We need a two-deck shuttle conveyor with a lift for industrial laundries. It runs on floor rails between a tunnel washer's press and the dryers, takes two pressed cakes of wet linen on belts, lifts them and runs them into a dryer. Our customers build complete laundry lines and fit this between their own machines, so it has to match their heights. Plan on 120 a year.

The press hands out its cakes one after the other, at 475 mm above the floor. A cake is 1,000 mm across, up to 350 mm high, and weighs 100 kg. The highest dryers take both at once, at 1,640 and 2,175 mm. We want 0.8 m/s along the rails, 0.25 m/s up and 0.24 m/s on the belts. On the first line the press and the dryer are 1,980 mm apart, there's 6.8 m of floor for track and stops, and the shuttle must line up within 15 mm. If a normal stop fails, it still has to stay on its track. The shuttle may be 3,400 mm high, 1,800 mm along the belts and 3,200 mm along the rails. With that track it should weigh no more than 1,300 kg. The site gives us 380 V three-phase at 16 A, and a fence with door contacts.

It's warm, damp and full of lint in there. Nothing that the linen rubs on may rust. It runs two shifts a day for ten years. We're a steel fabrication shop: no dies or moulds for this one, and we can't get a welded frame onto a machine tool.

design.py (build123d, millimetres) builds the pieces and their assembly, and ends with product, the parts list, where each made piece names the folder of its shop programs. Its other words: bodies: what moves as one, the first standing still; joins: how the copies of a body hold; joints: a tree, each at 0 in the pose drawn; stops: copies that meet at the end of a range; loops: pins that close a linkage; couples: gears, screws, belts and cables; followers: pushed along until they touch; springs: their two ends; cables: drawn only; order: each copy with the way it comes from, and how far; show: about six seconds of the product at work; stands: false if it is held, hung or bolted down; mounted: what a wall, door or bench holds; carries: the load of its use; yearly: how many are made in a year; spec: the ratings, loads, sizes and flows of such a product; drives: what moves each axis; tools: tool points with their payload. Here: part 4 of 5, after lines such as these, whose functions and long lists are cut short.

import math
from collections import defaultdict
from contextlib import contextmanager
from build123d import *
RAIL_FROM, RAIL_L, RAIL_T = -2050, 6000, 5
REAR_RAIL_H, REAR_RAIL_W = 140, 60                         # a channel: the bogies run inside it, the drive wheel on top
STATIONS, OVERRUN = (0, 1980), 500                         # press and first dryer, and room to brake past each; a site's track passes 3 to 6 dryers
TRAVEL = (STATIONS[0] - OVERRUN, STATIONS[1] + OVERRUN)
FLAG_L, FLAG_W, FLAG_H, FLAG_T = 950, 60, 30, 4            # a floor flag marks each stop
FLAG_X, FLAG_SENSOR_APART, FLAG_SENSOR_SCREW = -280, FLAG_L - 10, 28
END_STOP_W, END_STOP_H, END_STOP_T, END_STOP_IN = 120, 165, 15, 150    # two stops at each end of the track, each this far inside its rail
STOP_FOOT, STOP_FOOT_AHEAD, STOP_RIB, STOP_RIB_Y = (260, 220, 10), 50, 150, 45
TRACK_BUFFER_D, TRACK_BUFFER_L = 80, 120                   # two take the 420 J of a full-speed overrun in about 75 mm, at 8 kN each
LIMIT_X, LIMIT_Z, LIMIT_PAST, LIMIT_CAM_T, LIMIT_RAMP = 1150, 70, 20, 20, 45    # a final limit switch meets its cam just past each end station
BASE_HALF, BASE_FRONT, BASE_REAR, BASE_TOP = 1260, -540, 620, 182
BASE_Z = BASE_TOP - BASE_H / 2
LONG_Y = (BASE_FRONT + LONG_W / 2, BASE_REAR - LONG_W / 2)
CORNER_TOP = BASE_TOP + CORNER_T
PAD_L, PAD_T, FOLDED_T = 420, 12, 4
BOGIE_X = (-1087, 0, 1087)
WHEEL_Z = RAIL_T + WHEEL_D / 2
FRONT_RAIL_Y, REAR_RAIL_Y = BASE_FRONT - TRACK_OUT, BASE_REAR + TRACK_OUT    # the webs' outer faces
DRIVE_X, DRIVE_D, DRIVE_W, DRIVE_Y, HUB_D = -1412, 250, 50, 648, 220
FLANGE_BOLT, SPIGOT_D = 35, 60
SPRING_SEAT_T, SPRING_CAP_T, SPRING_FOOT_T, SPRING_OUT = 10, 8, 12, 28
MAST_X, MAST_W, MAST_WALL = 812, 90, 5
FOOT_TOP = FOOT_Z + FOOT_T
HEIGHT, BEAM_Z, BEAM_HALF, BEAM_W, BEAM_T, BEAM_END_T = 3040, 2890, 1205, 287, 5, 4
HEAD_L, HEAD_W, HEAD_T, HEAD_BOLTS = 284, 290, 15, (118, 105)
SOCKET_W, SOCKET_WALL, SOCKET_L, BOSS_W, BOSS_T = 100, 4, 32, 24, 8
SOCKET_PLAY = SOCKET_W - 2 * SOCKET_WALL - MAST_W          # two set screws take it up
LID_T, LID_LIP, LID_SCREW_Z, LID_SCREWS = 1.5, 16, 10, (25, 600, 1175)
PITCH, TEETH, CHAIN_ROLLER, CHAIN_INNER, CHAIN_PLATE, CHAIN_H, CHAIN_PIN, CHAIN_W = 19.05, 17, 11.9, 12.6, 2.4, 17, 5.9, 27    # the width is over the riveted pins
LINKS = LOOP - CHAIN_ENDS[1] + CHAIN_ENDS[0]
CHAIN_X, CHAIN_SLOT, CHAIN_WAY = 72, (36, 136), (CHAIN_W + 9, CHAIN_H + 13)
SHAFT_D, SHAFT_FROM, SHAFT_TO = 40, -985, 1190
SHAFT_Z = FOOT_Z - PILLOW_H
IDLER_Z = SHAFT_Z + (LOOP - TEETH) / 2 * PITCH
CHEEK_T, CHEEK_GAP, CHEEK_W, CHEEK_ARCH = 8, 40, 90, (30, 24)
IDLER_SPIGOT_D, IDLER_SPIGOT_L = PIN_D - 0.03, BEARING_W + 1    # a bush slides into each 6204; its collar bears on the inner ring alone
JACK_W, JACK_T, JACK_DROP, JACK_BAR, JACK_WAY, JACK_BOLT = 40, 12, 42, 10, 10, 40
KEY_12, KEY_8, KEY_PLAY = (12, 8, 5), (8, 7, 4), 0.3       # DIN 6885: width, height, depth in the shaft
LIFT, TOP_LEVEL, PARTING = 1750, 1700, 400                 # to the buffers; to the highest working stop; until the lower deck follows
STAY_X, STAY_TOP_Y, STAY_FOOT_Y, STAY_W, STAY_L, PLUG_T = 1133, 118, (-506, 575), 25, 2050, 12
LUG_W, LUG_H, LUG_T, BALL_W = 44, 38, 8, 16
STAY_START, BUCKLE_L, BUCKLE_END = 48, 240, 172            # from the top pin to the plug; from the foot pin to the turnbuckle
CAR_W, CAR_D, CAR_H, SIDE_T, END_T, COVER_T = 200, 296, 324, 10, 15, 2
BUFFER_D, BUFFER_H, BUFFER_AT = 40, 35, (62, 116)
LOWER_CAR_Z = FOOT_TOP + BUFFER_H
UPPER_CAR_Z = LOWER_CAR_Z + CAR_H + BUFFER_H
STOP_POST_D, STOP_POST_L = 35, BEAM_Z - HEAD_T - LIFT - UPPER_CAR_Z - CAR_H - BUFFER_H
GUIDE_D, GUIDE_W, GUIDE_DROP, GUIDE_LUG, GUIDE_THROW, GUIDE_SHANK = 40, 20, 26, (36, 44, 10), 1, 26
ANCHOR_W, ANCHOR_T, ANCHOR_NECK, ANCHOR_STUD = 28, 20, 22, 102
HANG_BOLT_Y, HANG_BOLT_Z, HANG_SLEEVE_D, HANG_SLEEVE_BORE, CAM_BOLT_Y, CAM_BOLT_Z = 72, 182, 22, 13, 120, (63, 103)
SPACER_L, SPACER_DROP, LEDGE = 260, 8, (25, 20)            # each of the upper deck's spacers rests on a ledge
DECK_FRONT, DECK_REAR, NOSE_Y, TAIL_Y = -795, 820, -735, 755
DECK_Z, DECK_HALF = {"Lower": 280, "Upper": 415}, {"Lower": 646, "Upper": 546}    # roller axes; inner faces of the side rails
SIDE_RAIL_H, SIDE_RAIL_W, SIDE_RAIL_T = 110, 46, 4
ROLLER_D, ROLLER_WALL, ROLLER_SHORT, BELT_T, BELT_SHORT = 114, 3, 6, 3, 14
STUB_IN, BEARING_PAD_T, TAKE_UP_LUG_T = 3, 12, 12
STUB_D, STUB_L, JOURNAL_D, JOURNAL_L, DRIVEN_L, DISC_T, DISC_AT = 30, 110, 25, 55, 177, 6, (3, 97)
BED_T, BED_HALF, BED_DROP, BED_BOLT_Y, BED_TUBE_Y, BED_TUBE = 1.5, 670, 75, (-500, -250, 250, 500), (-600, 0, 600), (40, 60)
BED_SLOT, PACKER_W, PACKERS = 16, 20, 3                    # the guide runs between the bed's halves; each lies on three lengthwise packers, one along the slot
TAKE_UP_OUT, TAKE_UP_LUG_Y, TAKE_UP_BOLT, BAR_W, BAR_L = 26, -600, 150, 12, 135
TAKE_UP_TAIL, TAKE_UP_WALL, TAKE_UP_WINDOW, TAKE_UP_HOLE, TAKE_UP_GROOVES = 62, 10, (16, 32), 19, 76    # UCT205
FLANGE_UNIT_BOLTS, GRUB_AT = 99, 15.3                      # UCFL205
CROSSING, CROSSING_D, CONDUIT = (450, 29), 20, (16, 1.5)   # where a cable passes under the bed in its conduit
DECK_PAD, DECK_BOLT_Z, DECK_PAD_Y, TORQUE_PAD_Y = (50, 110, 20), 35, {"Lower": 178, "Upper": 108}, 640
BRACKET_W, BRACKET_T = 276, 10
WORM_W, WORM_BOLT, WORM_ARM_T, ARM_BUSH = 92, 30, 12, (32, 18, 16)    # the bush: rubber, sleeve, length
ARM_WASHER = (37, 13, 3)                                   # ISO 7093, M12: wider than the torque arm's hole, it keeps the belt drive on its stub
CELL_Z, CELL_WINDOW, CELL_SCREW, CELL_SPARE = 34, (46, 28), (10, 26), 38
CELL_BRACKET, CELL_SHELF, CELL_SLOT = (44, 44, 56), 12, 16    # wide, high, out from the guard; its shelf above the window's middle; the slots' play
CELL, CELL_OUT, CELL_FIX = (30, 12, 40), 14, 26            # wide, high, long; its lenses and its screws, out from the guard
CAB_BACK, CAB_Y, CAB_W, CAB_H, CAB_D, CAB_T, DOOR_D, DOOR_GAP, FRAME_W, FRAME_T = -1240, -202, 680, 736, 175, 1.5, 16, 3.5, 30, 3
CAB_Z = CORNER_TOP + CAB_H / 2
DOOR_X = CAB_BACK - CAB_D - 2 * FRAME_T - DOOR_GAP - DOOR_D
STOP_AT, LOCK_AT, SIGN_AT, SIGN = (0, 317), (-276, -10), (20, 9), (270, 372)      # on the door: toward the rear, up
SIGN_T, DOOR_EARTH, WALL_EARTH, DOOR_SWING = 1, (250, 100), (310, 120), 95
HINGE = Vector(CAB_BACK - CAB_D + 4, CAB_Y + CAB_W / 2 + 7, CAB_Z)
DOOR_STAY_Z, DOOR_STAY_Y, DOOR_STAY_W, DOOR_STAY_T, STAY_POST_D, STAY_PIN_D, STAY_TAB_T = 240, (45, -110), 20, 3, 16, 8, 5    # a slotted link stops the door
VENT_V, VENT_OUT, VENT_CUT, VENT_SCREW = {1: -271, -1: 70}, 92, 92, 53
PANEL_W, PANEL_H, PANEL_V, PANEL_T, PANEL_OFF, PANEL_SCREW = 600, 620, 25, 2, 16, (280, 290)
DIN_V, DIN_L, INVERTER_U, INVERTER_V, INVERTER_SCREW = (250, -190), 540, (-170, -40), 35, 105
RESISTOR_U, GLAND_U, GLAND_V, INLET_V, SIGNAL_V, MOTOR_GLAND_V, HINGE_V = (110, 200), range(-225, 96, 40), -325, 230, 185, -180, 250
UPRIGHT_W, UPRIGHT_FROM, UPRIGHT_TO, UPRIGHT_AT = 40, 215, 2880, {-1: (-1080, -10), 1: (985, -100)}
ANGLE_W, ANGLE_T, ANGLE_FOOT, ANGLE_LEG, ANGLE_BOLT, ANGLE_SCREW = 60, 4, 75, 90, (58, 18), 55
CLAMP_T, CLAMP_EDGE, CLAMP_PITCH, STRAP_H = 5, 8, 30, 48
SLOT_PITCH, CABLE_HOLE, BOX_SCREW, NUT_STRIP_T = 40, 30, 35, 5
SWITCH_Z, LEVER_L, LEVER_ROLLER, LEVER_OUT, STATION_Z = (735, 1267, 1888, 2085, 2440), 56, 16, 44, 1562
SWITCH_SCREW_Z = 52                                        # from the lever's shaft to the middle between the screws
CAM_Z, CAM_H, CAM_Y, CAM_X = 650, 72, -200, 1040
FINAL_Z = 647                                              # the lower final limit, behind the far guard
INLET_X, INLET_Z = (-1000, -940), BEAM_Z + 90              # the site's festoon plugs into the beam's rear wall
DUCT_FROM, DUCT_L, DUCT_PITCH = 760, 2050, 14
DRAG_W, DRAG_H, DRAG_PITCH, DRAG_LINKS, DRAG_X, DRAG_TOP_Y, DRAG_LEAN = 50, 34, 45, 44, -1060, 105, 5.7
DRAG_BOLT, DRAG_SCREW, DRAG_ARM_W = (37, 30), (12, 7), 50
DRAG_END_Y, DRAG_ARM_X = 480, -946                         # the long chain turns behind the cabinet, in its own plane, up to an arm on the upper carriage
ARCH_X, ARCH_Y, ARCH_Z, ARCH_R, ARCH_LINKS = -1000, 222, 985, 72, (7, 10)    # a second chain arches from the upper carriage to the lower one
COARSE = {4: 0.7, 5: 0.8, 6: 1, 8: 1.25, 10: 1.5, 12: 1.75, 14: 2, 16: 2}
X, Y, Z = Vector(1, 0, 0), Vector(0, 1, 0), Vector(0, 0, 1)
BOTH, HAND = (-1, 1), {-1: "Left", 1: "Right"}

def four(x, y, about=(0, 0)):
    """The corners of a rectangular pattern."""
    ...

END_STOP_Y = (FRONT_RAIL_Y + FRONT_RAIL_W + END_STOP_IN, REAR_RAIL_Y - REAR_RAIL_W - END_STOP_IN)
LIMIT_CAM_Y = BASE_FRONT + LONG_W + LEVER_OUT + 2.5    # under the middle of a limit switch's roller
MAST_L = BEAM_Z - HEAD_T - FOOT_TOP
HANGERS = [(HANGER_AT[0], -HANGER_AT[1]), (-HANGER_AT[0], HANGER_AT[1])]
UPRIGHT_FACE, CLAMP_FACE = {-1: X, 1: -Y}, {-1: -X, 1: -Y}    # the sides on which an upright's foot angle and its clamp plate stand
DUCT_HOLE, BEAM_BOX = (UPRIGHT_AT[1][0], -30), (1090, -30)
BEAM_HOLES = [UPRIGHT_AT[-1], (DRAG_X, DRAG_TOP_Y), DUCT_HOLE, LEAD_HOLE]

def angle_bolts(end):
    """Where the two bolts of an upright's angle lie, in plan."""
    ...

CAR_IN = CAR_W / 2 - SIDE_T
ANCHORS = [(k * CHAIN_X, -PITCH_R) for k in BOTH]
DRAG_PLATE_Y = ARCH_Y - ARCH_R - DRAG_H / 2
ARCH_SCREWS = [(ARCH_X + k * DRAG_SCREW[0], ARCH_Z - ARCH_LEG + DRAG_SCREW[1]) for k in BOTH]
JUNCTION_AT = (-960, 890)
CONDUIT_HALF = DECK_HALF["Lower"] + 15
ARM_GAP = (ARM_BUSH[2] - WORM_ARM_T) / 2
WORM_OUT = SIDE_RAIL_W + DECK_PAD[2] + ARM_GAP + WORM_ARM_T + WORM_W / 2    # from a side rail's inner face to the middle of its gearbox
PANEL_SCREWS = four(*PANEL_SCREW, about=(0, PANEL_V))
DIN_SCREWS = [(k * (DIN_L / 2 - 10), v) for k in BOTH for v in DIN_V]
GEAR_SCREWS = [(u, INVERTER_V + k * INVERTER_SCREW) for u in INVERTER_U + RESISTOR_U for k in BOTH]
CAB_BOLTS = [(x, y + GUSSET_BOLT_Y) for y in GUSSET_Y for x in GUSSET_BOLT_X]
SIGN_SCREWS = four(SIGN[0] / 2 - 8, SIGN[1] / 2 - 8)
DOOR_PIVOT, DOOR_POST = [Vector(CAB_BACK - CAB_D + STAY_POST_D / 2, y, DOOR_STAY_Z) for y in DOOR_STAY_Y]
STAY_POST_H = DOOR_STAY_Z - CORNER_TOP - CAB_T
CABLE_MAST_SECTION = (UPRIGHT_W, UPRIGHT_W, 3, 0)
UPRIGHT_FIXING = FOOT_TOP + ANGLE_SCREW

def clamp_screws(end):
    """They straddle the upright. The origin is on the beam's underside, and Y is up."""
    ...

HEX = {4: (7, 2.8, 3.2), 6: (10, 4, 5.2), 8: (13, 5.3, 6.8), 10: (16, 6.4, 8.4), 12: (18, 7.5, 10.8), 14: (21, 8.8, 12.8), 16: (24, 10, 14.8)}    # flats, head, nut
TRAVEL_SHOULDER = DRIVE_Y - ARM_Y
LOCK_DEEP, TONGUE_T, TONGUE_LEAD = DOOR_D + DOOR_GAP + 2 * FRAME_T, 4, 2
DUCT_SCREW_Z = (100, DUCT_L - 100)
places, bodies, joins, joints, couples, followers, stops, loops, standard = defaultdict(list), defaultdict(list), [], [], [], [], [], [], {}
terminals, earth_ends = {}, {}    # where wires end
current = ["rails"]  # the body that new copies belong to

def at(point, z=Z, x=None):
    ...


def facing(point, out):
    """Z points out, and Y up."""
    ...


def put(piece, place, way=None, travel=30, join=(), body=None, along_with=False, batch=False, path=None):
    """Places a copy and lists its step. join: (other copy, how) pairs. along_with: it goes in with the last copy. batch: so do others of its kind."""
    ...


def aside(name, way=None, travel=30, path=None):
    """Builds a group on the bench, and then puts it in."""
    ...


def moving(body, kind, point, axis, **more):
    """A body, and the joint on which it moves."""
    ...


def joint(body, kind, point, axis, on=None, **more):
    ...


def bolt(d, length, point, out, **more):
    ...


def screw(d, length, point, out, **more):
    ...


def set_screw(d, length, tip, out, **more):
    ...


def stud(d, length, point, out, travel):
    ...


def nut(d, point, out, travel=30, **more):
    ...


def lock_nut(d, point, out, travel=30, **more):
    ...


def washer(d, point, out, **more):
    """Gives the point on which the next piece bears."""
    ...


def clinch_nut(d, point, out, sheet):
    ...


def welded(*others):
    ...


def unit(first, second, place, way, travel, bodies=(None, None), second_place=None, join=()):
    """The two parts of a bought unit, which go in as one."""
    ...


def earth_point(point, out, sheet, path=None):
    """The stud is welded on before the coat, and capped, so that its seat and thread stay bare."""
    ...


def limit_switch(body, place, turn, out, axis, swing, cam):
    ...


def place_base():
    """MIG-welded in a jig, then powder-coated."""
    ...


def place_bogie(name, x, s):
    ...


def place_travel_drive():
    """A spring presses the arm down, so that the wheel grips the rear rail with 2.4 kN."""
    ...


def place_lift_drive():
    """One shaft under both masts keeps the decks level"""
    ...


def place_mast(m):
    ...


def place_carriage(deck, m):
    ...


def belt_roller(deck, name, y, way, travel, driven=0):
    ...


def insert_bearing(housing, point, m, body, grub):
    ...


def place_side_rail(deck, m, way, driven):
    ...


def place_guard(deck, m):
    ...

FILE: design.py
def place_deck(deck, driven):
    half, level, name = DECK_HALF[deck], Z * DECK_Z[deck], deck.lower()
    tail, nose = f"{name} belt", f"{name} nose roller"
    place_side_rail(deck, -1, None, driven)
    with aside(f"{name} bed", X):
        top, under = level + Z * ROLLER_D / 2, level + Z * (ROLLER_D / 2 - BED_T)
        first = (BED_SLOT + PACKER_W) / 2
        packers = lambda m, way, *others: [put("Bed packer", facing(under + Vector(m * (first + k * (half - first) / PACKERS), 0, -PACKER_W / 2), Y), way, 80, welded(*others)) for k in range(PACKERS)]
        sheet = put(f"{deck} bed", at(top, -Z, -Y))
        left = packers(-1, -Z, sheet)
        tubes = [put(f"{deck} bed tube", facing(under + Vector(0, y, -PACKER_W - BED_TUBE[1] / 2), X), -Z, 80, welded(*left, sheet)) for y in BED_TUBE_Y]
        right = packers(1, Z, *tubes)
        put(f"{deck} bed", at(top, -Z, Y), Z, 80, welded(*tubes, *right))
    drum = belt_roller(deck, tail, TAIL_Y, X, 190, driven)
    place_side_rail(deck, 1, X, driven)
    if deck == "Lower":
        middle = level + Vector(0, CROSSING[0], -CROSSING[1])
        conduit = put("Cable conduit", at(middle, X), X, 2 * half + 40, [(f"Rail grommet-{k}", "press") for k in (1, 2)])
        for m in BOTH:
            put("Conduit bush", at(middle + X * m * CONDUIT_HALF, X * m), X * m, 50, [(conduit, "press")])
    for m in BOTH:
        for y in BED_BOLT_Y:
            bolt(8, 16, level + Vector(m * (half - BED_T), y, 0), X * -m)
        for y in BED_BOLT_Y:
            lock_nut(8, level + Vector(m * (half + SIDE_RAIL_T), y, 0), X * m, 15, batch=True)
        point = level + Vector(m * (half + SIDE_RAIL_T + BEARING_PAD_T + 16), TAIL_Y, 0)
        insert_bearing("Flange housing", point, m, tail, Y)
        for k in BOTH:
            bolt(12, 30, washer(12, point + Vector(-2 * m, k * FLANGE_UNIT_BOLTS / 2, 0), X * m), X * m)
    with aside(f"{name} nose", -Y, 140):
        idler = belt_roller(deck, nose, NOSE_Y, None, 0)
        for m in BOTH:
            insert_bearing("Take up housing", level + Vector(m * (half + TAKE_UP_OUT), NOSE_Y, 0), m, nose, -Y)
    band = put(f"{deck} belt", at(level + Y * NOSE_Y, X, Y), "wound")    # finger-spliced in place
    couples.append({"follows": nose, "drive": tail, "between": [idler, drum], "belt": band})
    for m in BOTH:
        line = level + X * m * (half + TAKE_UP_OUT)
        nut(12, washer(12, line + Y * (NOSE_Y + TAKE_UP_TAIL), Y), Y)
        nut(12, line + Y * (TAKE_UP_LUG_Y + TAKE_UP_LUG_T), Y)
        bolt(12, TAKE_UP_BOLT, line + Y * (NOSE_Y + TAKE_UP_TAIL - TAKE_UP_WALL - TAKE_UP_WINDOW[0] + TAKE_UP_BOLT), Y, travel=125)    # 28 of take-up is left
    out = X * driven
    centre = level + Y * TAIL_Y + out * (half + WORM_OUT)
    put("Belt key", at(centre + Z * (JOURNAL_D / 2 - KEY_8[2]), out, Z), Z, 10, body=tail)
    inner = centre - out * (WORM_W / 2 + WORM_ARM_T)
    seat = inner - out * ARM_GAP + Y * (TORQUE_PAD_Y - TAIL_Y)
    with aside(f"{name} belt drive", out, 120):
        unit("Belt gearmotor", "Belt output", Pos(centre), None, 0, (None, tail), at(centre, X, Z))
        arm = put("Torque arm", at(inner, out, Y), -out)
        unit("Bush rubber", "Bush sleeve", at(seat, out), -out, 20, join=[(arm, "press")])
        for y, z in four(WORM_BOLT, WORM_BOLT):
            bolt(8, 25, inner + Vector(0, y, z), -out)
    put("Arm washer", at(seat + out * ARM_BUSH[2], out), out, 20)
    bolt(12, 35, seat + out * (ARM_BUSH[2] + ARM_WASHER[2]), out)
    for m in BOTH:
        place_guard(deck, m)


def place_decks():
    """The chains lift the upper deck. The lower one lies on its buffers until the hanger rods pick it up."""
    joint("lift", "slide", (0, 0, UPPER_CAR_Z), Z, range=[0, LIFT])
    with moving("parting", "slide", (0, 0, LOWER_CAR_Z), Z, on="lift", range=[-PARTING, 0]):
        for m in BOTH:
            place_carriage("Lower", m)
        with aside("lower deck", Z, MAST_L):
            place_deck("Lower", 1)
        for m in BOTH:
            for y, z in four(DECK_PAD_Y["Lower"], DECK_BOLT_Z):
                bolt(12, 25, (m * (MAST_X - CAR_IN), y, DECK_Z["Lower"] + z), X * m)
    current.append("lift")
    inner, face = DECK_HALF["Upper"] + SIDE_RAIL_W + DECK_PAD[2], MAST_X - CAR_W / 2
    for m in BOTH:
        place_carriage("Upper", m)
    with aside("upper deck", Y, 1700):
        place_deck("Upper", -1)
        for m in BOTH:
            with aside(f"deck hanger {m // 2 + 2}", X * m):
                plate = put("Deck hanger", facing((m * inner, 0, 0), X * m))
                spacer = put("Hanger spacer", facing((m * (face - MAST_W / 2), 0, UPPER_CAR_Z + HANG_BOLT_Z - SPACER_DROP), -Y), X * m, join=welded(plate))
                for k in BOTH:
                    put("Hanger sleeve", at((m * face, k * HANG_BOLT_Y, UPPER_CAR_Z + HANG_BOLT_Z), X * -m), X * m, MAST_W + 5, welded(spacer))
            for y, z in four(DECK_PAD_Y["Upper"], DECK_BOLT_Z):
                bolt(12, 25, (m * (inner + BRACKET_T), y, DECK_Z["Upper"] + z), X * m)
    for m, y in four(1, HANG_BOLT_Y):    # the ledges carry the deck; the bolts clamp bare faces with 35 kN each
        point = Vector(m * inner, y, UPPER_CAR_Z + HANG_BOLT_Z)
        put("Lock washer", at(point, X * -m), X * -m)
        bolt(12, 120, point - X * m * 2, X * -m)
    current.pop()
    followers.append({"joint": "parting", "between": ["Carriage end-1", "Buffer-1"], "toward": -1})


def idler_jack(name, point, out):
    """It is set while the decks lie on their buffers; the axle's nut then clamps the idler between its cheeks."""
    foot = point + out * JACK_T / 2 - Z * JACK_DROP
    with aside(name, Z, 150):
        put("Idler jack", facing(point, out))
        nut(6, foot, -Z, 10)
        bolt(6, JACK_BOLT, (foot.X, foot.Y, BEAM_Z + BEAM_T + HEX[6][1]), -Z)


def place_beam():
    for m in BOTH:
        under = Vector(m * MAST_X, 0, BEAM_Z - HEAD_T)
        with aside(f"mast head {m // 2 + 2}", Z, 210):
            head, post = put("Mast head", under), under + Vector(*BUFFER_AT, -STOP_POST_L)
            middle = under + Vector(SOCKET_PLAY, SOCKET_PLAY, -SOCKET_L) / 2
            socket = put("Mast socket", middle, -Z, join=welded(head))
            for out in (X, Y):
                put("Socket boss", facing(middle + out * SOCKET_W / 2, out), out, 12, welded(socket))
            put("Stop post", post, -Z, join=welded(head))
            pad = put("Buffer", at(post, -Z), -Z)
        for out in (X, Y):
            set_screw(8, 25, middle + out * (MAST_W - SOCKET_PLAY) / 2, out)
            nut(8, middle + out * (SOCKET_W / 2 + BOSS_T), out, 15)
    stops.append({"joint": "lift", "at": LIFT, "between": ["Carriage head-2", pad]})
    with aside("top beam", path=[[10, 0, 0], [0, 0, 120]]):    # set down 10 to the right, so that the clamp plate passes the mast's head
        beam = put("Top beam", (0, 0, BEAM_Z))
        for m in BOTH:
            for x in (m * MAST_X - CHAIN_X, m * MAST_X + CHAIN_X):
                for k in BOTH:
                    put("Idler cheek", facing((x + k * CHEEK_GAP / 2, 0, BEAM_Z + BEAM_T), X * k), Z, 150, welded(beam))
            for y, k in four(STAY_TOP_Y, 1):
                put("Stay lug", at((m * STAY_X + k * BALL_W / 2, y, BEAM_Z), X * k, Y * -k), -Z, join=welded(beam))
            put(f"{HAND[m]} clamp plate", facing(Vector(*UPRIGHT_AT[m], BEAM_Z) + CLAMP_FACE[m] * UPRIGHT_W / 2, CLAMP_FACE[m]), -Z, join=welded(beam))
            put("Beam end", facing((m * (BEAM_HALF - BEAM_END_T), 0, BEAM_Z), X * m), X * m, join=welded(beam))
    for piece, x in zip(("Supply inlet", "Signal inlet"), INLET_X):
        put(piece, facing((x, BEAM_W / 2, INLET_Z), Y), Y)
        put("Gland nut", facing((x, BEAM_W / 2 - BEAM_T, INLET_Z), -Y), path=[Y * -20, Z * 90])
    put("Junction box", (*BEAM_BOX, BEAM_Z + BEAM_T), Z, 150)
    for k in BOTH:
        screw(5, 16, (BEAM_BOX[0], BEAM_BOX[1] + k * BOX_SCREW, BEAM_Z), -Z)
    for m in BOTH:
        for point in four(*HEAD_BOLTS, about=(m * MAST_X, 0)):
            bolt(12, 20, (*point, BEAM_Z + BEAM_T), Z)
    for m in BOTH:
        for k in BOTH:
            centre, number = Vector(m * MAST_X + k * CHAIN_X, 0, IDLER_Z), len(places["Idler wheel"]) + 1
            body = joint(f"idler {number}", "hinge", centre, X)
            with aside(body, Z, 150):
                wheel, _ = unit("Idler wheel", "Idler race", at(centre, X, -Y) * Rot(0, 0, -180 / TEETH), None, 0, (body, None))
                for j in BOTH:
                    put("Idler bush", at(centre + X * j * CHEEK_GAP / 2, X * -j), X * j, IDLER_SPIGOT_L + 5)
            for j in BOTH:
                idler_jack(f"idler {number} jack {j // 2 + 2}", centre + X * j * (CHEEK_GAP / 2 + CHEEK_T), X * j)
            bolt(16, 100, centre + X * k * (CHEEK_GAP / 2 + CHEEK_T + JACK_T), X * k)
            lock_nut(16, centre - X * k * (CHEEK_GAP / 2 + CHEEK_T + JACK_T), X * -k, 21)
            chain = put("Lift chain", at((centre.X, 0, SHAFT_Z), X, Z), "threaded")    # its strands run bare, inside the site's fence
            sprocket = min(range(4), key=lambda i: abs(places["Sprocket"][i].position.X - centre.X)) + 1
            couples.append({"follows": body, "drive": "lift shaft", "between": [wheel, f"Sprocket-{sprocket}"], "belt": chain})
    couples.append({"follows": "lift shaft", "drive": "lift", "ratio": -360 / (TEETH * PITCH), "between": [f"Sprocket-{sprocket}", "Chain anchor-4"], "belt": chain})


def place_stay(m, s):
    top, foot = Vector(m * STAY_X, s * STAY_TOP_Y, BEAM_Z - LUG_H), Vector(m * STAY_X, STAY_FOOT_Y[s > 0], CORNER_TOP + LUG_H)
    up = (top - foot).normalized()
    high = top - up * (STAY_START + PLUG_T)
    low = high - up * STAY_L
    with aside(f"stay {m + s // 2 + 3}", path=[[0, -50 * s, 0], [130 * m, 0, 0], [0, 0, 400]]):
        bar = put("Stay tube", at((high + low) / 2, up, X))
        put("Stay plug", at(high, up, X), up, join=welded(bar))
        put("Stay plug", at(low, -up, X), -up, join=welded(bar))
        nut(12, high + up * PLUG_T, up)
        put("Male rod end", at(top, -up, X), up, 35)
        stud(12, 180, low - up * 170, -up, 30)
        nut(12, low - up * PLUG_T, -up, 170)
        nut(12, foot + up * (BUCKLE_END + BUCKLE_L + HEX[12][2]), -up, 70)
        put("Turnbuckle", at(foot + up * BUCKLE_END, up, X) * Rot(0, 0, 90), -up, 55)
        put("Reverse stud", at(foot + up * 38, -up, X), -up, 55)
        nut(12, foot + up * (60 + HEX[12][2]), -up, 40)
        put("Female rod end", at(foot, up, X), -up, 30)
    for pin in (top, foot):
        bolt(12, 60, pin - X * m * (BALL_W / 2 + LUG_T), X * -m)
        for k in range(2):
            nut(12, pin + X * m * (BALL_W / 2 + LUG_T + k * HEX[12][2]), X * m)


def place_upright(m):
    """The left one leads the cables up; the right one carries the limit switches, a stop button and a duct."""
    centre, low_face, back = Vector(*UPRIGHT_AT[m]), UPRIGHT_FACE[m], -CLAMP_FACE[m]
    on_face = lambda face, z: centre + face * UPRIGHT_W / 2 + Z * z
    fixed = (low_face, UPRIGHT_FIXING)
    gear = [(-Y, z + SWITCH_SCREW_Z) for z in SWITCH_Z] + [(-Y, FINAL_Z - SWITCH_SCREW_Z), (X, STATION_Z)] + [(Y, DUCT_FROM + z) for z in DUCT_SCREW_Z] if m > 0 else []

    def screws(face, z, t):
        for k in BOTH:
            screw(5, 8 + t, on_face(face, z + k * SLOT_PITCH / 2) + face * t, face, travel=70)

    with aside(f"upright {m // 2 + 2}", Y * m, 700):
        if m < 0:
            upright = put("Cable mast", centre + Z * (UPRIGHT_FROM + UPRIGHT_TO) / 2)
            put("Nut strip", facing(on_face(*fixed) - low_face * CABLE_MAST_SECTION[2], -low_face), -Z, 90)
            for z, out in ((UPRIGHT_FROM, -Z), (UPRIGHT_TO, Z)):
                put("Tube grommet", at(centre + Z * z, -out), out, join=[(upright, "press")])
        else:
            upright = put("Switch rail", centre + Z * UPRIGHT_FROM)
        for face, z in sorted([fixed, *gear], key=lambda item: item[1]) * (m > 0):
            put("Slot nut", facing(on_face(face, z), face), Z, UPRIGHT_TO - z + 35)
        put("Upright angle", at(on_face(low_face, FOOT_TOP), Z, low_face), low_face)
        screws(*fixed, ANGLE_T)
        for k, z in enumerate(SWITCH_Z * (m > 0)):
            down = 0 if k else math.degrees(math.acos((CAM_X - FOLDED_T - LEVER_ROLLER / 2 - centre.X) / LEVER_L))    # the cam holds the lowest lever down
            limit_switch(f"switch lever {k + 1}", facing(on_face(-Y, z), -Y), -down, -Y, -Y, [down - 75, down] if down else [0, 75], "Switch cam-1")
            screws(-Y, z + SWITCH_SCREW_Z, 4)
        if m > 0:
            down = math.degrees(math.asin((FINAL_Z + LEVER_ROLLER / 2 - CAM_Z) / LEVER_L))    # head up; it trips if the cam goes 8 lower, into the buffers
            limit_switch("final limit lever", at(on_face(-Y, FINAL_Z), -Y, -X), 180 - down, -Y, -Y, [down - 75, down], "Switch cam-1")
            screws(-Y, FINAL_Z - SWITCH_SCREW_Z, 4)
            unit("Station box", "Station lid", facing(on_face(X, STATION_Z), X), X, 20)
            put("Station button", facing(on_face(X, STATION_Z), X), along_with=True)
            screws(X, STATION_Z, 4)
            put("Cable duct", on_face(Y, DUCT_FROM), Y)
            for z in DUCT_SCREW_Z:
                screws(Y, DUCT_FROM + z, 2)
    for point in angle_bolts(m):
        bolt(8, 16, point + Z * (FOOT_TOP + ANGLE_T), Z)
    strap = facing(on_face(back, BEAM_Z), back)
    put(f"{HAND[m]} clamp strap", strap, back, 20, [(upright, "clamp")])
    for x, y in clamp_screws(m):
        screw(5, UPRIGHT_W + 2 * CLAMP_T, (strap * Pos(x, y, CLAMP_T)).position, back)


DRAG_END = Vector(DRAG_X, DRAG_END_Y, UPPER_CAR_Z + HANG_BOLT_Z - DRAG_PITCH + DRAG_SCREW[1])    # the pivots of the two chains' last links
ARCH_END = Vector(ARCH_X, ARCH_Y + ARCH_R, LOWER_CAR_Z + HANG_BOLT_Z + DRAG_PITCH - DRAG_SCREW[1])


def drag_end(pivot, onward):
    put("Drag end", at(pivot, onward, Y.cross(onward)), -Y)
    for k in BOTH:
        screw(4, 10, pivot + Vector(k * DRAG_SCREW[0], DRAG_H / 2 - 5, 0) - onward * (DRAG_PITCH - DRAG_SCREW[1]), -Y)


def place_lift_fittings():
    outer = MAST_X + CAR_W / 2
    put("Drag chain", (DRAG_X, DRAG_TOP_Y, BEAM_Z), Y, 80)
    for k in BOTH:
        point = Vector(DRAG_X + k * DRAG_BOLT[0], DRAG_TOP_Y - DRAG_BOLT[1], BEAM_Z)
        bolt(8, 20, point - Z * 4, -Z)
        lock_nut(8, point + Z * BEAM_T, Z, 160)
    for point in BEAM_HOLES:
        put("Beam grommet", (*point, BEAM_Z + BEAM_T), Z, 160, [("Top beam-1", "press")])
    current.append("lift")
    put("Switch cam", at((outer, CAM_Y, CAM_Z + CAM_H), Y, X), -Y, 110)
    for z in CAM_BOLT_Z:
        bolt(8, 12, (outer + FOLDED_T, -CAM_BOLT_Y, UPPER_CAR_Z + z), X)
    with aside("drag bracket", Y, 420):
        bracket = put("Drag bracket", at((-outer, DRAG_PLATE_Y - FOLDED_T, 0), Y, -X))
        put("Drag arm", at((DRAG_ARM_X, 0, UPPER_CAR_Z + HANG_BOLT_Z), -X, Y), Y, join=welded(bracket))
        drag_end(DRAG_END, -Z)
        put("Junction box", facing((JUNCTION_AT[0], DRAG_PLATE_Y - FOLDED_T, JUNCTION_AT[1]), -Y), -Y)
        for k in BOTH:
            screw(5, 16, (JUNCTION_AT[0], DRAG_PLATE_Y, JUNCTION_AT[1] + k * BOX_SCREW), Y)
        put("Drag arch", (ARCH_X, ARCH_Y, ARCH_Z), Y)
        for x, z in ARCH_SCREWS:
            screw(4, 10, (x, DRAG_PLATE_Y + 5, z), Y)
    for k in BOTH:
        bolt(12, 20, (-outer - FOLDED_T, k * HANG_BOLT_Y, UPPER_CAR_Z + HANG_BOLT_Z), -X)
    current[-1] = "parting"
    with aside("parting arm", Y, 420):
        put("Parting arm", at((-outer, 0, LOWER_CAR_Z + HANG_BOLT_Z), -X, Y))
        drag_end(ARCH_END, Z)
    for k in BOTH:
        bolt(12, 20, (-outer - FOLDED_T, k * HANG_BOLT_Y, LOWER_CAR_Z + HANG_BOLT_Z), -X)
    current.pop()


def cab(u, v, w):
    """A point of the cabinet: toward the front, up from its middle, out from its back."""
    return Vector(CAB_BACK - w, CAB_Y - u, CAB_Z + v)


PANEL_FACE = CAB_T + PANEL_OFF + PANEL_T
MODULES = {    # width, height, depth, poles
    "Isolator": (54, 82, 76, 3), "Motor breaker": (45, 90, 80, 3), "Safety contactor": (45, 86, 92, 4), "Belt contactor": (45, 100, 80, 4), "Brake relay": (18, 84, 66, 2),
    "Power supply": (40, 124, 112, 4), "Safety relay": (23, 100, 114, 3), "Controller": (130, 100, 75, 16), "Terminal strip": (280, 60, 46, 44)}
DIN_ROWS = (["Isolator"] + ["Motor breaker"] * 4 + ["Safety contactor"] * 2 + ["Belt contactor"] * 2 + ["Brake relay"] * 2, ["Terminal strip", "Controller", "Safety relay", "Power supply"])

def place_cabinet():
    def out_of(way):
        return [way * 48, X * -CAB_D]

    with aside("cabinet", Z, 60):
        box = put("Cabinet", facing(cab(0, 0, 0), -X))
        post = put("Stay post", DOOR_POST - Z * STAY_POST_H, -X, join=welded(box))
        put("Cabinet frame", facing(cab(0, 0, CAB_D), -X), -X, join=welded(box, post))
        for k in BOTH:
            put("Hinge pin", HINGE + Z * k * HINGE_V, Y, join=welded(box))
        earth_point(cab(CAB_T - CAB_W / 2, *WALL_EARTH), -Y, box, out_of(-Y))
        for u, v in PANEL_SCREWS:
            put("Panel spacer", facing(cab(u, v, CAB_T), -X), -X, 200, batch=True)
        for u, v in PANEL_SCREWS:
            screw(6, 8, cab(u, v, 0), X)
        with aside("gear plate", -X, 200):
            panel = put("Mounting plate", facing(cab(0, 0, PANEL_FACE - PANEL_T), -X))
            for u, v in DIN_SCREWS + GEAR_SCREWS:
                clinch_nut(4, cab(u, v, PANEL_FACE - PANEL_T), X, panel)
            rails = [put("Din rail", facing(cab(0, v, PANEL_FACE), -X), -X) for v in DIN_V]
            for u, v in DIN_SCREWS:
                screw(4, 6, cab(u, v, PANEL_FACE + 1), -X)
            for rail, v, row in zip(rails, DIN_V, DIN_ROWS):
                u = 25 - DIN_L / 2
                for piece in row:
                    wide, high, deep, _ = MODULES[piece]
                    name = put(piece, facing(cab(u + wide / 2, v, PANEL_FACE), -X), -Y, DIN_L, [(rail, "clamp")])
                    terminals[name] = [cab(u + wide / 2, v + k * high / 2, PANEL_FACE + deep / 2) for k in BOTH]
                    u += wide + 3
            for piece, u in zip(("Travel inverter", "Lift inverter", "Braking resistor", "Braking resistor"), INVERTER_U + RESISTOR_U):
                name = put(piece, facing(cab(u, INVERTER_V, PANEL_FACE), -X), -X)
                terminals[name] = [cab(u + 15, INVERTER_V + k * (INVERTER_SCREW - 12), PANEL_FACE + 37) for k in BOTH]
            for u, v in GEAR_SCREWS:
                screw(4, 6, cab(u, v, PANEL_FACE + 2), -X)
        for u, v in PANEL_SCREWS:
            screw(6, 8, cab(u, v, PANEL_FACE), -X)
        for (k, v), piece in zip(VENT_V.items(), ("Filter vent", "Filter fan")):
            put(piece, facing(cab(k * CAB_W / 2, v, VENT_OUT), Y * -k), Y * -k, 50)
            for j in BOTH:
                screw(4, 10, cab(k * (CAB_W / 2 - CAB_T), v + j * VENT_SCREW, VENT_OUT), Y * k, path=out_of(Y * k))
        for point, out in [(cab(u, GLAND_V, 0), X) for u in GLAND_U] + [(cab(-CAB_W / 2, v, VENT_OUT), Y) for v in (MOTOR_GLAND_V, SIGNAL_V, INLET_V)]:
            put("Cable gland", facing(point, out), out)
            put("Gland nut", facing(point - out * CAB_T, -out), path=[out * -48, Z * 35, X * -CAB_D])
    for point in CAB_BOLTS:
        bolt(8, 16, (*point, CORNER_TOP + CAB_T), Z, path=out_of(Z))
        lock_nut(8, (*point, CORNER_TOP - FOLDED_T), -Z)
    on_door = lambda y, z: Vector(DOOR_X, CAB_Y + y, CAB_Z + z)
    # The stay stops the door short of the travel motor's cowl. Its corners and the cabinet's are welded shut, but drawn as folded
    with aside("door", path=[[0, 0, 13], [0, 13, 0], [-60, 0, 0]]), moving("door", "hinge", HINGE, -Z, range=[0, DOOR_SWING], after={"door lock": 90}, holds_by="hand"):
        door = put("Door", facing(on_door(0, 0), X))
        rim = put("Cabinet frame", facing(on_door(0, 0) + X * DOOR_D, X), X, join=welded(door))
        for k in BOTH:
            put("Hinge cap", HINGE + Z * k * HINGE_V, Y, join=welded(door))
        earth_point(on_door(*DOOR_EARTH) + X * CAB_T, X, door)
        put("Stay tab", DOOR_PIVOT - Z * STAY_TAB_T, X, join=welded(door))
        link = put("Door stay", at(DOOR_PIVOT, Z, -Y), Z, body=joint("door stay", "hinge", DOOR_PIVOT, Z))
        put("Stay screw", DOOR_PIVOT, Z)
        loops.append({"between": ["door stay", "travel"], "at": list(DOOR_POST), "axis": list(Z), "type": "slot", "along": list(-Y)})
        stops.append({"joint": "door", "at": DOOR_SWING, "between": [link, post]})
        put("Door gasket", facing(on_door(0, 0) + X * (DOOR_D + FRAME_T), X), X, join=[(rim, "glue")])
        put("Warning plate", facing(on_door(*SIGN_AT), -X), -X)
        for y, z in SIGN_SCREWS:
            point = on_door(SIGN_AT[0] + y, SIGN_AT[1] + z)
            screw(4, 8, point - X * SIGN_T, -X)
            nut(4, point + X * CAB_T, X, 10)
        put("Stop disc", facing(on_door(*STOP_AT), -X), -X)
        put("Stop button", facing(on_door(*STOP_AT) - X, -X), -X, 55)
        put("Ring nut", facing(on_door(*STOP_AT) + X * CAB_T, X), X, 50)
        lock, turn = facing(on_door(*LOCK_AT), -X), "door lock"
        case, barrel = unit("Lock body", "Lock barrel", lock, -X, 35, (None, turn))
        joint(turn, "hinge", on_door(*LOCK_AT), X, range=[0, 90], holds_by=[barrel, case])
        put("Ring nut", facing(on_door(*LOCK_AT) + X * CAB_T, X), X)
        put("Lock tongue", lock, X, 10, body=turn)
        screw(5, 8, on_door(*LOCK_AT) + X * (LOCK_DEEP + TONGUE_T), X, body=turn)


def place_end_stops(m, end):
    """Two buffers meet the base's end, one near each long tube. The front stop also carries the cam for the final limit switch."""
    out, (length, width, t) = X * m, STOP_FOOT
    for s, y, rail in zip(BOTH, END_STOP_Y, ("Front rail-1", "Rear rail-1")):
        face = Vector(end + m * (BASE_HALF + TRACK_BUFFER_L), y, 0)
        with aside(f"end stop {m + s // 2 + 3}", out, 400):
            foot = put("Stop foot", face + out * (length / 2 - STOP_FOOT_AHEAD) + Y * s * (END_STOP_IN - width / 2), join=welded(rail))
            plate = put("End stop", facing(face, out), Z, join=welded(foot))
            for k in BOTH:
                put("Stop rib", at(face + out * END_STOP_T + Vector(0, k * STOP_RIB_Y + m * t / 2, t), Y * -m, out), out, join=welded(foot, plate))
            if s < 0:
                put("Limit cam", at((face.X - m * STOP_FOOT_AHEAD, LIMIT_CAM_Y - m * LIMIT_CAM_T / 2, 0), Y * m, -out), -out, join=welded(foot))
            pad = put("Track buffer", at(face + Z * BASE_Z, -out), -out)
    stops.append({"joint": "travel", "at": end, "between": ["End tube-1" if m < 0 else "Rear end tube-1", pad]})


def place_all():
    put("Rear rail", at((RAIL_FROM + RAIL_L, REAR_RAIL_Y, REAR_RAIL_H / 2), -X, -Z))
    put("Front rail", at((RAIL_FROM, FRONT_RAIL_Y, 0), X, Y), Z)
    for station in STATIONS:
        put("Station flag", at((station + FLAG_X, LONG_Y[1], FLAG_H), X, -Y), Z)
    # The front wheels only rest on their rail; the rear ones are captive in theirs, with 10 mm of lift
    with aside("shuttle", X, RAIL_L), moving("travel", "slide", (0, 0, WHEEL_Z), X, range=list(TRAVEL), lifts_off=True):
        place_base()
        for s, side in zip(BOTH, ("front", "rear")):
            for k, x in enumerate(BOGIE_X):
                place_bogie(f"{side} bogie {k + 1}", x, s)
        place_travel_drive()
        place_lift_drive()
        for m in BOTH:
            place_mast(m)
        place_decks()
        place_beam()
        for m, s in four(1, 1):
            place_stay(m, s)
        for m in BOTH:
            place_upright(m)
        place_lift_fittings()
        place_cabinet()
        for m in BOTH:
            put("Beam lid", at((m * BEAM_HALF / 2, 0, HEIGHT), -Z, X * m), Z)
            for s in BOTH:
                for x in LID_SCREWS:
                    screw(5, 8, (m * x, s * (BEAM_W / 2 + LID_T + 0.05), HEIGHT - LID_SCREW_Z), Y * s)
    for m, end in zip(BOTH, TRAVEL):
        place_end_stops(m, end)


place_all()


# ---------------------------------------------------------------- the list of pieces

GREY, BLUE = "#474a4c paint", "#1377ae paint"
MADE = {
    ("mild steel S235", GREY): """Rear rail, Front rail, End stop, Long tube, End tube, Stringer, Front tie, Rear tie, Tube cap, Corner plate, Mast pad, Torque pad, Cabinet bracket, Rocker,
        Drive arm, Arm lug, Spring seat, Hood front, Hood back, Hood band, Mast foot, Mast head, Mast socket, Top beam, Beam end, Idler cheek, Stay lug, Stay tube, Stay plug,
        Carriage side, Eared side, Carriage end, Carriage head, Guide lug, Carriage cover, Deck hanger, Hanger spacer, Switch cam, Side rail, Guide bar, Take up lug, Deck pad, Torque arm,
        Guard post, Upright angle, Bearing pad, Stop post, Pivot sleeve, Nut plate, Spring foot, Socket boss, Hanger sleeve, Station flag,
        Stop foot, Stop rib, Limit cam, Front end tube, Rear end tube, End bar, Hanger ledge, Arm pad, Stay tab, Stay post,
        Bracket lug, Left clamp plate, Right clamp plate, Left clamp strap, Right clamp strap""",
    ("mild steel S235", "zinc steel"): "Mast, Spring cap, Carriage tie, Drag bracket, Lower roller tube, Upper roller tube, Roller disc, Nut strip, Guide ring, Drag arm, Parting arm, Door stay, Idler jack, Roller pin",
    ("structural steel S355", "zinc steel"): "Roller stub, Driven stub, Drive hub, Wheel",
    ("structural steel S355", "steel"): "Rocker pivot, Wheel axle, Arm pin",
    ("steel C45", "steel"): "Lift shaft",
    ("steel DC01", GREY): "Cabinet, Cabinet frame, Door",
    ("galvanised steel DX51D", "zinc steel"): "Beam lid, Mounting plate, Sprocket tray, Slot cover",
    ("stainless steel 304", "stainless steel"): """Lower bed, Upper bed, Lower bed tube, Upper bed tube, Lower left guard, Lower right guard, Upper left guard, Upper right guard,
        Guard clip, Window frame, Brush bracket, Bed packer, Cable conduit, Cell bracket""",
    ("spring steel", "blackened steel"): "Drive spring",
    ("PA6", "#f2ecd8 plastic"): "Side roller",
    ("acrylic", "clear"): "Window pane",
    ("aluminium 6063-T6", "aluminium"): "Switch rail, Cable mast",
    ("aluminium 5052-H32", "aluminium"): "Warning plate",
    ("free-cutting steel 11SMnPb30", "zinc steel"): "Idler bush",
}


def tapped(d, starts, way, deep, male=False, pitch=None, **more):
    return [{"male": male, "d": d, "pitch": pitch or COARSE[d], "from": list(p), "to": list(Vector(p) + way * deep), **more} for p in starts]


def bought(what, material, finish, grams, threads=(), **more):
    return {"bought": what, "material": material, "finish": finish, "grams": grams, **({"threads": list(threads)} if threads else {}), **more}


TRAVEL_MOTOR = "helical gear motor 380 V 0.75 kW, 22:1, 63 rpm, with spring brake, IP55"
LIFT_MOTOR = "helical-bevel gear motor 380 V 3 kW, 31:1, 46 rpm, hollow shaft 40, with 40 N m spring brake and 24 V encoder, IP55"
BELT_MOTOR = "worm gear motor 380 V 0.37 kW, 35:1, 40 rpm, hollow shaft 25, IP55"
SWITCH, STATION, LOCK = "roller lever limit switch 24 V 6 A, 1 NO + 2 NC, positive opening, IP67", "emergency stop station 68 x 68, 2 NC", "quarter-turn cabinet lock 22 mm"
INSERT, TRACK_ROLLER, IDLER = "bearing unit, shaft 25: UCFL205 or UCT205", "sealed steel track roller 40 x 20, 8 kN, on an eccentric M12 stud", "idler sprocket 12A, 17 teeth, bore 20, on two 6204-2RS ball bearings"
cell_threads = tapped(4, [(k * CELL_SCREW[0], CELL_SCREW[1], 0) for k in BOTH], Z, 8)
vent_threads = tapped(4, [(0, k * VENT_SCREW, 0) for k in BOTH], Z, 11)
gland_thread, inlet_thread = [tapped(20, [(0, 0, 0)], -Z, length, True, 1.5) for length in (9, 12)]
ARM_BUSH_NAME = "bonded rubber bush 32 x 12 with a steel sleeve 12 x 16"
BOUGHT = {
    "Travel gearmotor": bought(TRAVEL_MOTOR, "aluminium", BLUE, 22000, tapped(8, [(x, y, 0) for x, y in four(FLANGE_BOLT, FLANGE_BOLT)], Z, 18)),
    "Travel output": bought(TRAVEL_MOTOR, "steel", "steel", 1000, tapped(10, [(0, 0, TRAVEL_SHOULDER + DRIVE_W - 1)], -Z, 22)),
    "Lift gearmotor": bought(LIFT_MOTOR, "cast iron", BLUE, 55500),
    "Lift output": bought(LIFT_MOTOR, "steel", "steel", 1500),
    "Belt gearmotor": bought(BELT_MOTOR, "aluminium", BLUE, 9300, [t for k in BOTH for t in tapped(8, [(k * WORM_W / 2, y, z) for y, z in four(WORM_BOLT, WORM_BOLT)], X * -k, 16)]),
    "Belt output": bought(BELT_MOTOR, "steel", "steel", 700),
    "Drive tyre": bought("polyurethane tread ring 250 x 50, bore 220, for bonding", "polyurethane", "#8a4a22 rubber", 900),
    "Hub washer": bought("shaft end washer 36 x 11 x 3", "steel", "zinc steel", 22),
    "Wheel key": bought("parallel key DIN 6885 A 8 x 7 x 40", "steel", "steel", 17),
    "Belt key": bought("parallel key DIN 6885 A 8 x 7 x 63", "steel", "steel", 27),
    "Sprocket key": bought("parallel key DIN 6885 A 12 x 8 x 32", "steel", "steel", 22),
    "Gearbox key": bought("parallel key DIN 6885 A 12 x 8 x 100", "steel", "steel", 73),
    "Bearing inner": {"bought": "BEARING 6204"},
    "Bearing outer": {"bought": "BEARING 6204"},
    "Rocker bush": bought("sintered bronze bush 20 x 24 x 15", "sintered bronze", "bronze", 15),
    "Hanger cushion": bought("polyurethane spring 24 x 30, tight on an M12 rod, 90 Shore A", "polyurethane", "#5f9150 rubber", 12),
    "Circlip": bought("shaft circlip DIN 471 20 x 1.2", "spring steel", "blackened steel", 2, flexible=True),
    "Earth stud": bought("weld stud M6 x 12 for the earth wire", "mild steel S235", "copper", 4, tapped(6, [(0, 0, 2)], Z, 12, True)),
    "Earth lug": bought("ring terminal M6, for wires to 6 mm2", "copper", "tin", 2),
    "Brush holder": bought("rail brush 54 wide", "stainless steel", "stainless steel", 50),
    "Brush bristles": bought("rail brush 54 wide", "PA6", "black plastic", 7),
    "Wide holder": bought("rail brush 76 wide", "stainless steel", "stainless steel", 65),
    "Wide bristles": bought("rail brush 76 wide", "PA6", "black plastic", 10),
    "Buffer": bought("polyurethane buffer 40 x 35, M8 stud", "polyurethane", "#5f9150 rubber", 55, tapped(8, [(0, 0, 0)], -Z, 13, True)),
    "Track buffer": bought("cellular polyurethane crane buffer 80 x 120, 600 J, M12 stud", "polyurethane", "#d9c27a rubber", 380, tapped(12, [(0, 0, 0)], -Z, 20, True)),
    "Torque buffer": bought("rubber buffer ring 34 x 16 x 10 for a torque arm, 70 Shore A", "rubber NR", "black rubber", 9),
    "Buffer sleeve": bought("spacer sleeve 16 x 11 x 42", "steel", "zinc steel", 35),
    "Bush rubber": bought(ARM_BUSH_NAME, "rubber NR", "black rubber", 8),
    "Bush sleeve": bought(ARM_BUSH_NAME, "steel", "zinc steel", 17),
    "Arm washer": bought("large or penny washer ISO7093 M12, 37 x 3, zinc steel", "mild steel", "zinc steel", 22),
    "Lock washer": bought("wedge-locking washer pair for M12", "steel", "zinc steel", 3),
    "Stay screw": bought("shoulder screw DIN 923 M6, shoulder 8 x 3.2", "steel", "zinc steel", 6, tapped(6, [(0, 0, 0)], -Z, 9, True)),
    "Sprocket": bought("sprocket 12A, 17 teeth, hardened, bore 40, keyway 12", "steel C45", "steel", 1100, tapped(8, [(0, SHAFT_D / 2, 20)], Y, 15)),
    "Idler wheel": bought(IDLER, "steel C45", "steel", 910),
    "Idler race": bought(IDLER, "bearing steel", "steel", 220),
    "Lift chain": bought(f"roller chain ISO 606 12A-1, {LINKS} pitches with its connecting link, 31 kN", "steel", "#3b3937 steel", 8740),
    "Chain anchor": bought("chain anchor bolt 12A with its pin and a cross hole in the tip, M16, grade 8.8", "steel", "zinc steel", 240, tapped(16, [(0, 0, -ANCHOR_NECK)], -Z, ANCHOR_STUD, True)),
    "Pillow housing": bought("pillow block bearing UCP208, shaft 40", "cast iron", "#6f9fc4 paint", 1500),
    "Pillow ring": bought("pillow block bearing UCP208, shaft 40", "bearing steel", "steel", 400, tapped(8, [(0, SHAFT_D / 2, 25.2)], Y, 5.9)),
    "Flange housing": bought(INSERT, "cast iron", "#6f9fc4 paint", 480),
    "Take up housing": bought(INSERT, "cast iron", "#6f9fc4 paint", 680),
    "Insert ring": bought(INSERT, "bearing steel", "steel", 130, tapped(6, [(0, JOURNAL_D / 2, GRUB_AT)], Y, 4.3)),
    "Guide stud": bought(TRACK_ROLLER, "steel", "zinc steel", 67, tapped(12, [(-GUIDE_THROW, 0, 0)], -Z, GUIDE_SHANK, True)),
    "Guide roller": bought(TRACK_ROLLER, "bearing steel", "steel", 150),
    "Lower belt": bought("two-ply PVC conveyor belt 1264 x 3 with a K10 guide, spliced endless", "PVC-coated fabric", "#069a5c plastic", 14000),
    "Upper belt": bought("two-ply PVC conveyor belt 1064 x 3 with a K10 guide, spliced endless", "PVC-coated fabric", "#069a5c plastic", 12000),
    "Male rod end": bought("rod end M12, male, bore 12, 19 kN", "steel", "zinc steel", 100, tapped(12, [(0, 0, 30)], Z, 34, True)),
    "Female rod end": bought("rod end M12, female, bore 12, 19 kN", "steel", "zinc steel", 115, tapped(12, [(0, 0, 32)], Z, 28)),
    "Turnbuckle": bought("turnbuckle body M12 x 240, right and left hand", "steel", "zinc steel", 380,
                         tapped(12, [(0, 0, 0)], Z, 24, hand="left") + tapped(12, [(0, 0, BUCKLE_L)], -Z, 24)),
    "Reverse stud": bought("turnbuckle stud M12 x 180, right and left hand", "steel", "blackened steel", 135,
                           tapped(12, [(0, 0, 0)], -Z, 60, True) + tapped(12, [(0, 0, -180)], Z, 100, True, hand="left")),
    "Photocell": bought("retro-reflective photocell 24 V, range 3 m, 40 x 30 x 12", "ABS", "black plastic", 25, tapped(4, [(k * CELL_SCREW[0], CELL_SHELF, CELL_FIX) for k in BOTH], -Y, 8)),
    "Reflector": bought("photocell reflector 56 x 54", "acrylic", "#2a2626 plastic", 25, cell_threads),
    "Obstacle sensor": bought("photoelectric obstacle sensor 24 V, range 2 m, on its bracket", "ABS", "black plastic", 70),
    "Flag sensor": bought("inductive proximity sensor 24 V, 40 x 40, range 20, on its bracket", "PBT", "black plastic", 150),
    "Cable clip": bought("P-clip 18, band 12, M4", "PA6", "black plastic", 2),
    "Slot nut": bought("double T-slot nut, slot 8, 2 x M5", "steel", "zinc steel", 40, tapped(5, [(0, k * SLOT_PITCH / 2, -0.5) for k in BOTH], -Z, 10.5)),
    "Switch body": bought(SWITCH, "zinc", "#8c8880 paint", 210),
    "Switch cover": bought(SWITCH, "PBT", "#eee9da plastic", 25),
    "Switch lever": bought(SWITCH, "aluminium", "aluminium", 35),
    "Station box": bought(STATION, "PC", "#30343a plastic", 70),
    "Station lid": bought(STATION, "PC", "#f2cf10 plastic", 50),
    "Station button": bought(STATION, "PA6", "#d0322c plastic", 40),
    "Stop button": bought("emergency stop button 22 mm, 40 mm head, twist release, 2 NC", "PA6", "#d0322c plastic", 56, tapped(22, [(0, 0, 0)], -Z, 14, True, 1.5)),
    "Stop disc": bought("emergency stop legend disc 62", "PC", "#f2cf10 plastic", 3),
    "Ring nut": bought("panel nut M22 x 1.5", "steel", "zinc steel", 12, tapped(22, [(0, 0, 0)], Z, 6, pitch=1.5)),
    "Lock body": bought(LOCK, "zinc", "chrome", 40, tapped(22, [(0, 0, 0)], -Z, 18, True, 1.5)),
    "Lock barrel": bought(LOCK, "zinc", "black paint", 25, tapped(5, [(0, 0, 0.2 - TONGUE_T - LOCK_DEEP)], Z, 11.8)),
    "Lock tongue": bought("ramped tongue 45 for a quarter-turn lock", "steel", "zinc steel", 26),
    "Door gasket": bought("lip seal for a cabinet door, self-adhesive, 45 Shore A", "rubber EPDM", "black rubber", 60),
    "Hinge pin": bought("weld-on lift-off hinge 60, pin half", "mild steel S235", GREY, 40),
    "Hinge cap": bought("weld-on lift-off hinge 60, cap half", "mild steel S235", GREY, 35),
    "Filter vent": bought("cabinet filter vent, cut-out 92", "ABS", "#efeee4 plastic", 110, vent_threads),
    "Filter fan": bought("cabinet filter fan 24 V 4 W, cut-out 92", "ABS", "#efeee4 plastic", 330, vent_threads),
    "Cable gland": bought("cable gland M20", "PA6", "grey plastic", 10, gland_thread),
    "Supply inlet": bought("panel connector 5 poles, 380 V 16 A, M20", "PA6", "grey plastic", 90, inlet_thread),
    "Signal inlet": bought("panel connector 16 poles, 24 V 5 A, M20", "PA6", "grey plastic", 50, inlet_thread),
    "Beam grommet": bought("rubber cable grommet for a 30 mm hole", "rubber", "black rubber", 3),
    "Rail grommet": bought("rubber cable grommet for a 20 mm hole", "rubber", "black rubber", 1),
    "Conduit bush": bought("rubber end bush for a 16 mm conduit", "rubber", "black rubber", 1),
    "Tube grommet": bought("open rubber grommet for 40 x 40 tube", "rubber", "black rubber", 6),
    "Gland nut": bought("gland lock nut M20 x 1.5", "PA6", "grey plastic", 2, tapped(20, [(0, 0, 0)], Z, 5, pitch=1.5)),
    "Panel spacer": bought("hexagon standoff M6 x 16, tapped through", "steel", "zinc steel", 15, tapped(6, [(0, 0, 0)], Z, PANEL_OFF)),
    "Din rail": bought("mounting rail EN 60715, 35 x 7.5", "steel", "zinc steel", 180),
    "Isolator": bought("lockable main switch and circuit breaker 380 V C16 A, 3 poles, with rail clip", "PA6", "#c9c9c4 plastic", 200),
    "Motor breaker": bought("motor circuit breaker 380 V 10 A frame, set to its load, 3 poles, with rail clip", "PA6", "#c9c9c4 plastic", 280),
    "Safety contactor": bought("contactor 380 V 18 A, 24 V coil, mirror contact, with rail clip", "PA6", "#55585c plastic", 490),
    "Belt contactor": bought("contactor 380 V 6 A, 24 V coil, with overload relay 1.1 A and rail clip", "PA6", "#55585c plastic", 360),
    "Brake relay": bought("brake relay with rectifier 380 V 1 A, 24 V coil, with rail clip", "PA6", "#c9c9c4 plastic", 80),
    "Power supply": bought("power supply 380 V to 24 V 5 A, with rail clip", "aluminium", "aluminium", 620),
    "Safety relay": bought("two-channel safety relay 24 V with monitored reset, with rail clip", "PA6", "#f2cf10 plastic", 190),
    "Controller": bought("PLC 24 V, 24 inputs, 16 outputs, encoder counter, RS-485, with rail clip", "ABS", "#55585c plastic", 520),
    "Terminal strip": bought("terminal strip, 44 double-deck terminals 2.5 mm2 with earth terminals, each with a rail clip", "PA6", "grey plastic", 360),
    "Travel inverter": bought("frequency inverter 380 V 0.75 kW 2.3 A, with brake and fault contacts", "ABS", "#2c2e31 plastic", 1000),
    "Lift inverter": bought("frequency inverter 380 V 3 kW 7.3 A, with encoder input, brake and fault contacts and its own fan", "ABS", "#2c2e31 plastic", 2000),
    "Braking resistor": bought("braking resistor 100 ohm 300 W, with thermal switch", "aluminium", "aluminium", 650),
    "Junction box": bought("junction box 80 x 110 with terminals and grommet plates, IP65", "PC", "grey plastic", 260, tapped(5, [(0, k * BOX_SCREW, 0) for k in BOTH], Z, 14)),
    "Cable duct": bought("slotted cable duct 40 x 60 with cover", "PVC", "#9ea2a6 plastic", 900),
    "Drag chain": bought("drag chain 34 x 50, pitch 45, fixed end", "PA6", "#222428 plastic", 2400),
    "Drag arch": bought("drag chain 34 x 50, pitch 45, radius 72, with its end link", "PA6", "#222428 plastic", 990),
    "Drag end": bought("end link for a drag chain 34 x 50", "PA6", "#222428 plastic", 60),
}
pieces = {name.strip(): {"folder": name.strip().lower().replace(" ", "_"), "material": material, "finish": finish} for (material, finish), names in MADE.items() for name in names.split(",")}
pieces["Carriage head"]["threads"] = tapped(12, [(x, y, 0) for x, y in HANGERS], Z, END_T) + tapped(16, [(x, y, 0) for x, y in ANCHORS], Z, END_T)
pieces["Spring foot"]["threads"] = tapped(12, [(0, 0, 0)], Z, SPRING_FOOT_T)
pieces |= BOUGHT | standard
for name in ("Screw M4x10", "Screw M4x14", "Lock nut M4"):    # in the guards, the linen rubs on them
    pieces[name]["finish"] = "stainless steel"

# ---------------------------------------------------------------- cables
# The site's festoon, which brings its own towing arm, plugs into the two inlets in the beam's rear wall.
# 380 V, three phases and earth, 16 A: supply inlet > 9 mm lead down the rear stay > isolator (C16 breaker).
#   Earth: lead > bare stud in the cabinet > door, and > terminals > each motor cable and the stud on the base > drive arm.
#   Safe 380 V, 11 A: isolator > safety contactors 1 and 2 in series > breakers 1 to 3. Breakers 1 and 2 also feed the brake relays.
#     Travel motor 1.9 A: breaker 1 > travel inverter (resistor 1) > terminals > 10 mm cable. Its brake, 0.2 A: brake relay 1 > terminals > the same cable.
#     Lift motor 6.6 A: breaker 2 > lift inverter (resistor 2) > terminals > 11 mm cable in the base. Its brake, 0.4 A: brake relay 2 > terminals > the same cable.
#     Belt motors 1.1 A each: breaker 3 > belt contactors 1 and 2, with their overload relays > terminals > 11 mm cable in the cable mast and drag chain > carriage box > 8 mm cables.
# 24 V, 5 A: isolator > breaker 4 > power supply > safety relay, controller, contactor coils, fan and sensors.
#   Site signals: signal inlet > 8 mm lead of 16 cores down the rear stay > terminals. Four cores are the fence door's two channels, two the reset button and two the key
#     that bridges the final limits to creep off them, all outside the fence; two are the RS-485 bus to press, dryers and the desk with its jog keys; six are ready and run signals.
#   The safety relay's two channels: both stop buttons (door: 5 mm cable; switch rail: beam box), the fence door, the lift's two final limits (beam box) and the travel's two (5 mm cables).
#     It drops both contactors, and so the brakes, without the controller. The contactors' coils are fed through the thermal switches of both braking resistors.
#   Each brake relay's coil is fed through its inverter's brake contact, which closes only while the motor holds torque and opens on any trip. The fault contacts go to the controller.
#   Lift encoder: 6 mm screened cable > terminals > lift inverter, which trips on overspeed or slip, and > controller, which sets the levels, the bottom stop and 25 mm/s where the decks meet.
#   Six lift switches: beam box > 9 mm cable in the beam and cable mast > terminals. Each is set along its T-slot. The lowest and the highest are the final limits;
#     The third sensor is on only at the press, which is home.
#   Two obstacle sensors: 5 mm cables > terminals > controller. The one that looks ahead stops the travel; they guard against linen and trolleys, and the fence guards people.
#   Controller outputs: inverter commands and belt contactors.

cables = []
EARTH, CONTROL, PALE = "#9ab82a rubber", "#24459a rubber", "#c4c8cc rubber"


def cable(d, *corners, finish="black rubber"):
    """A cable along straight runs with round bends. A name among the corners says which body carries those that follow."""
    body, way = "travel", []
    for item in corners:
        if isinstance(item, str):
            body = item
        else:
            way.append((body, Vector(item)))
    runs = [q - p for (_, p), (_, q) in zip(way, way[1:])]
    room = [run.length * (0.98 if k in (0, len(runs) - 1) else 0.49) for k, run in enumerate(runs)]
    through = [[*way[0], runs[0]]]
    for k, (body, corner) in enumerate(way[1:-1]):
        before, after = runs[k].normalized(), runs[k + 1].normalized()
        back = min(4.5 * d * math.tan(math.radians(before.get_angle(after) / 2)) + 2, room[k], room[k + 1])
        through += [[body, corner - before * back, before], [body, corner + after * back, after]]
    through.append([*way[-1], runs[-1]])
    cables.append({"d": d, "finish": finish, "through": [[body, [round(v, 2) for v in p], [round(v, 3) for v in heading.normalized()]] for body, p, heading in through]})


LANES, RISERS, LOW, HIGH = (-278, -100, 172, 328), (-262, 47, 262), 0, 1    # the wires' ways between the cabinet's rows
